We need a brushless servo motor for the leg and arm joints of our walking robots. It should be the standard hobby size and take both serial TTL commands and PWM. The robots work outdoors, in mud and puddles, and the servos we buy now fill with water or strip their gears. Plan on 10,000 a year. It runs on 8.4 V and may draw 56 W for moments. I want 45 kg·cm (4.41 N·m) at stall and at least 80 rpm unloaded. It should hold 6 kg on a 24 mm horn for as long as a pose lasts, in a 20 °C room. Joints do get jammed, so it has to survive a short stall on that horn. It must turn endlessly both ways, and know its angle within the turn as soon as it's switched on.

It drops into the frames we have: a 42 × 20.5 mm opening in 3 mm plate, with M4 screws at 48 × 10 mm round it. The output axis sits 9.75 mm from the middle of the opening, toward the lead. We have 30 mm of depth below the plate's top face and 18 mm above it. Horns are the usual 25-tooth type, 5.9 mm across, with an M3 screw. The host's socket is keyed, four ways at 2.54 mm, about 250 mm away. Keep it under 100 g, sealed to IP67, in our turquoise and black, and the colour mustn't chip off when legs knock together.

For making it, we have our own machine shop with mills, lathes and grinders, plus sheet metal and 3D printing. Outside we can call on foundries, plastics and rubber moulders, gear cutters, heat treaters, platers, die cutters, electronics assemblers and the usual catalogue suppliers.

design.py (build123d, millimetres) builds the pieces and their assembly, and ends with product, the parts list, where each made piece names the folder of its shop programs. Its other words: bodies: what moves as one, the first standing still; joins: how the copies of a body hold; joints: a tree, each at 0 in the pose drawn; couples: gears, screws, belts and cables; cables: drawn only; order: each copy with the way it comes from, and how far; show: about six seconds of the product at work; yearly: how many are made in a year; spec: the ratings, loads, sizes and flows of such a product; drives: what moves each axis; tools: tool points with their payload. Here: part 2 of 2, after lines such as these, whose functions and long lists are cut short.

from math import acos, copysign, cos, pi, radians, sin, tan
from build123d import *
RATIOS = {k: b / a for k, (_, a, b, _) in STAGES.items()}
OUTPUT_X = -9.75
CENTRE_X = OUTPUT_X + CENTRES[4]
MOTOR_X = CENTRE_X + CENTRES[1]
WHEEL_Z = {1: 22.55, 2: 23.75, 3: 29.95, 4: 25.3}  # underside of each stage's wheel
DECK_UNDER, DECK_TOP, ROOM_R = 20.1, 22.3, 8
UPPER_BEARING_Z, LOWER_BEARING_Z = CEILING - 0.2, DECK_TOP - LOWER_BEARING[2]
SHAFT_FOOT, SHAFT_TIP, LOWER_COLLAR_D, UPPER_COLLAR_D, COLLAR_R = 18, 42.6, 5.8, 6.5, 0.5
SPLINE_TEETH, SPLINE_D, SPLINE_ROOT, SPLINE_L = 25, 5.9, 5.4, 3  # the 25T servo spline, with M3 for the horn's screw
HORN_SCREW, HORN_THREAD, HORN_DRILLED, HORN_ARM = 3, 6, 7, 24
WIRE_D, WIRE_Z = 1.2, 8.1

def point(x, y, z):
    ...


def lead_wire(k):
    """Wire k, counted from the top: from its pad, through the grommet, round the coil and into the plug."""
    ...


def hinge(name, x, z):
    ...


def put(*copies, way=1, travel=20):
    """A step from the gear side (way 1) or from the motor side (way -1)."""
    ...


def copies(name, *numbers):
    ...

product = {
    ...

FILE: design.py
    "joins": [
        *[[f"{gear} wheel-1", f"{gear} pinion-1", "press"] for gear in ("First", "Second", "Third")],  # up to the stub's shoulder; the stub teeth carry the torque, with retaining compound in their play
        ["Motor pinion-1", "Motor rotor-1", "glue"],  # retaining compound; the flat carries the torque
        ["Centre pin-1", "Deck bush-1", "press"],
        *[[part, "Middle case-1", "press"] for part in ("Deck bush-1", "Idler bush-1", "Lower bearing outer-1")],
        *[[part, "Top cover-1", "press"] for part in ("Cover bush-1", "Idler bush-2", "Upper bearing outer-1")],
        ["Sensor magnet-1", "Output shaft-1", "glue"],
        ["Insulating sheet-1", "Bottom cover-1", "glue"],
        ["Thermal pad-1", "Bottom cover-1", "glue"],
        ["Motor stator-1", "Control board-1", "solder"],
        ["Sensor socket-1", "Control board-1", "solder"],
        ["Sensor plug-1", "Sensor board-1", "solder"],
    ],
    "joints": [
        hinge("output", OUTPUT_X, UPPER_BEARING_Z),
        hinge("third gear", CENTRE_X, WHEEL_Z[3]),
        hinge("second gear", MOTOR_X, WHEEL_Z[3]),
        hinge("first gear", CENTRE_X, WHEEL_Z[2]),
        hinge("rotor", MOTOR_X, DECK_UNDER),
    ],
    "couples": [
        {"follows": "third gear", "drive": "output", "ratio": -RATIOS[4], "between": ["Third pinion-1", "Output shaft-1"]},
        {"follows": "second gear", "drive": "third gear", "ratio": -RATIOS[3], "between": ["Second pinion-1", "Third wheel-1"]},
        {"follows": "first gear", "drive": "second gear", "ratio": -RATIOS[2], "between": ["First pinion-1", "Second wheel-1"]},
        {"follows": "rotor", "drive": "first gear", "ratio": -RATIOS[1], "between": ["Motor pinion-1", "First wheel-1"]},
    ],
    # Greased, the four meshes and the bushes pass on 73%: 19.3 mN m (7.3 A) x 312 x 0.73 = 4.41 N m at stall. The current limit is trimmed
    # to that torque at the final test; at its ceiling of 8.2 A it would give 4.95. Unloaded, 29,000 rpm / 312 = 93 rpm, or 0.11 s for 60 degrees.
    # At stall on a 24 mm horn the ball bearings carry 540 and 375 N at most, of their static 670 and 430; the third gear bears on its pin with 45 MPa.
    # The pin stands still, has no shoulder and is hard right through: it is bent to half of its yield. Rated torque is a third of that.
    # Holding rated torque takes 2.4 A at most and leaves 4 W in the case, which thermal paste round the motor leads to the walls: 68 C in still air.
    # Running at that torque is intermittent duty. The output turns without end.
    "drives": [{"joint": "output", "by": ["Motor stator-1", "Motor rotor-1"], "rated": 1.47, "peak": 4.41, "speed": 545, "brake": False}],
    # Rails: 8.4 V, held to 6.7 A by the controller, from the host's fused supply by the red and black wires to the bridge, with a polymer capacitor and a suppressor diode;
    # 3.3 V, 35 mA, from the regulator on the control board.
    # Motor: three MOSFET half bridges, each with a gate driver, through its three phase pins, 8.2 A at most; its Hall sensors reach the controller by five pins.
    # Angle sensor: I2C and 3.3 V through the board-to-board header. Commands: TTL on the orange wire, PWM on the brown one.
    # There is no brake and no stop button. Shunt amplifier and thermistor let the controller limit the current, and cut the drive after 2 s of stall
    # or above 70 C, when the lower MOSFETs short the phases to brake the limb, from 47 rpm down; its firmware is no part of this design
    "cables": [{"d": WIRE_D, "finish": f"{colour} plastic", "through": lead_wire(k)} for k, colour in enumerate(("#7d5250", "#ffa02e", "#f5403a", "black"))],
    "order": [
        {"put": ["Middle case-1"]},
        put("Deck bush-1", "Idler bush-1"),
        put("Lower bearing outer-1", "Lower bearing inner-1"),
        {"group": "sensor", "steps": [{"put": ["Sensor board-1"]}, put("Sensor plug-1", way=-1)]},
        put("@sensor", way=-1),
        put(*copies("Small screw", 3, 4), way=-1),
        # Motor and lead are soldered to the control board in a jig. They go in as one with the grommet, and come out again by four screws.
        {"group": "drive", "steps": [{"put": ["Control board-1"]}, put("Sensor socket-1"), put("Motor stator-1", "Motor rotor-1"), put("Motor pinion-1")]},
        put("@drive", "Grommet-1", way=-1, travel=30),
        put(*copies("Small screw", 1, 2)),
        put(*copies("Small screw", 5, 6), way=-1),
        {"group": "first gear", "steps": [{"put": ["First pinion-1"]}, put("First wheel-1", way=-1)]},
        {"put": ["@first gear"], "path": [[-2.5, 0, 0], [0, 15, 0]]},
        put("Centre pin-1"),  # through the first gear, down to the floor of the seat
        {"group": "second gear", "steps": [{"put": ["Second pinion-1"]}, put("Second wheel-1", way=-1)]},
        put("@second gear"),
        {"group": "output", "steps": [{"put": ["Output shaft-1"]}, put("Sensor magnet-1", way=-1)]},
        put("@output"),
        {"group": "third gear", "steps": [{"put": ["Third pinion-1"]}, put("Third wheel-1")]},
        put("@third gear"),
        put("Case seal-2"),
        {"group": "top", "steps": [{"put": ["Top cover-1"]}, put("Shaft seal-1", way=-1), put("Upper bearing outer-1", "Upper bearing inner-1", way=-1),
                                   put("Cover bush-1", "Idler bush-2", way=-1)]},
        put("@top"),  # the shaft seal is greased, and a thimble over the spline guards it
        {"group": "bottom", "steps": [{"put": ["Bottom cover-1"]}, put("Insulating sheet-1"), put("Thermal pad-1"), put("Case seal-1")]},
        put("@bottom", way=-1),
        *[{"group": f"sealed screw {n}", "steps": [{"put": [f"Case screw-{n}"]}, put(f"Screw seal-{n}", travel=35)]} for n in (1, 2, 3, 4)],
        *[put(f"@sealed screw {n}", way=-1, travel=35) for n in (1, 4, 2, 3)],
        {"put": ["Lead plug-1"], "from": [0, 0, 1], "travel": 20},  # it comes crimped on the lead, which is threaded and soldered with the grommet
    ],
    "show": [
        {"move": {"output": 90}, "seconds": 1},
        {"move": {"output": -90}, "seconds": 1.2},
        {"move": {"output": 720}, "seconds": 2.4, "steady": True},
        {"move": {"output": 0}, "seconds": 2.2},
    ],
    "tools": [{"on": "Output shaft-1", "at": point(OUTPUT_X + HORN_ARM, 0, SHAFT_TIP), "payload_kg": 6}],
    "spec": {
        "grams": 77,
        "volts": 8.4,
        "watts": 56,  # at most, for moments, as it speeds up under full load; holding the rated torque takes 4
        "ip": 67,
        "mates": [["Output shaft-1", "M3"]],
        "loads": [{"joint": "output", "newton_metres": 4.41},
                  {"on": "Output shaft-1", "newtons": 184, "way": [1, 0, 0], "at": point(OUTPUT_X, 0, SHAFT_TIP - SPLINE_L / 2)}],  # stall on a 24 mm horn
    },
}
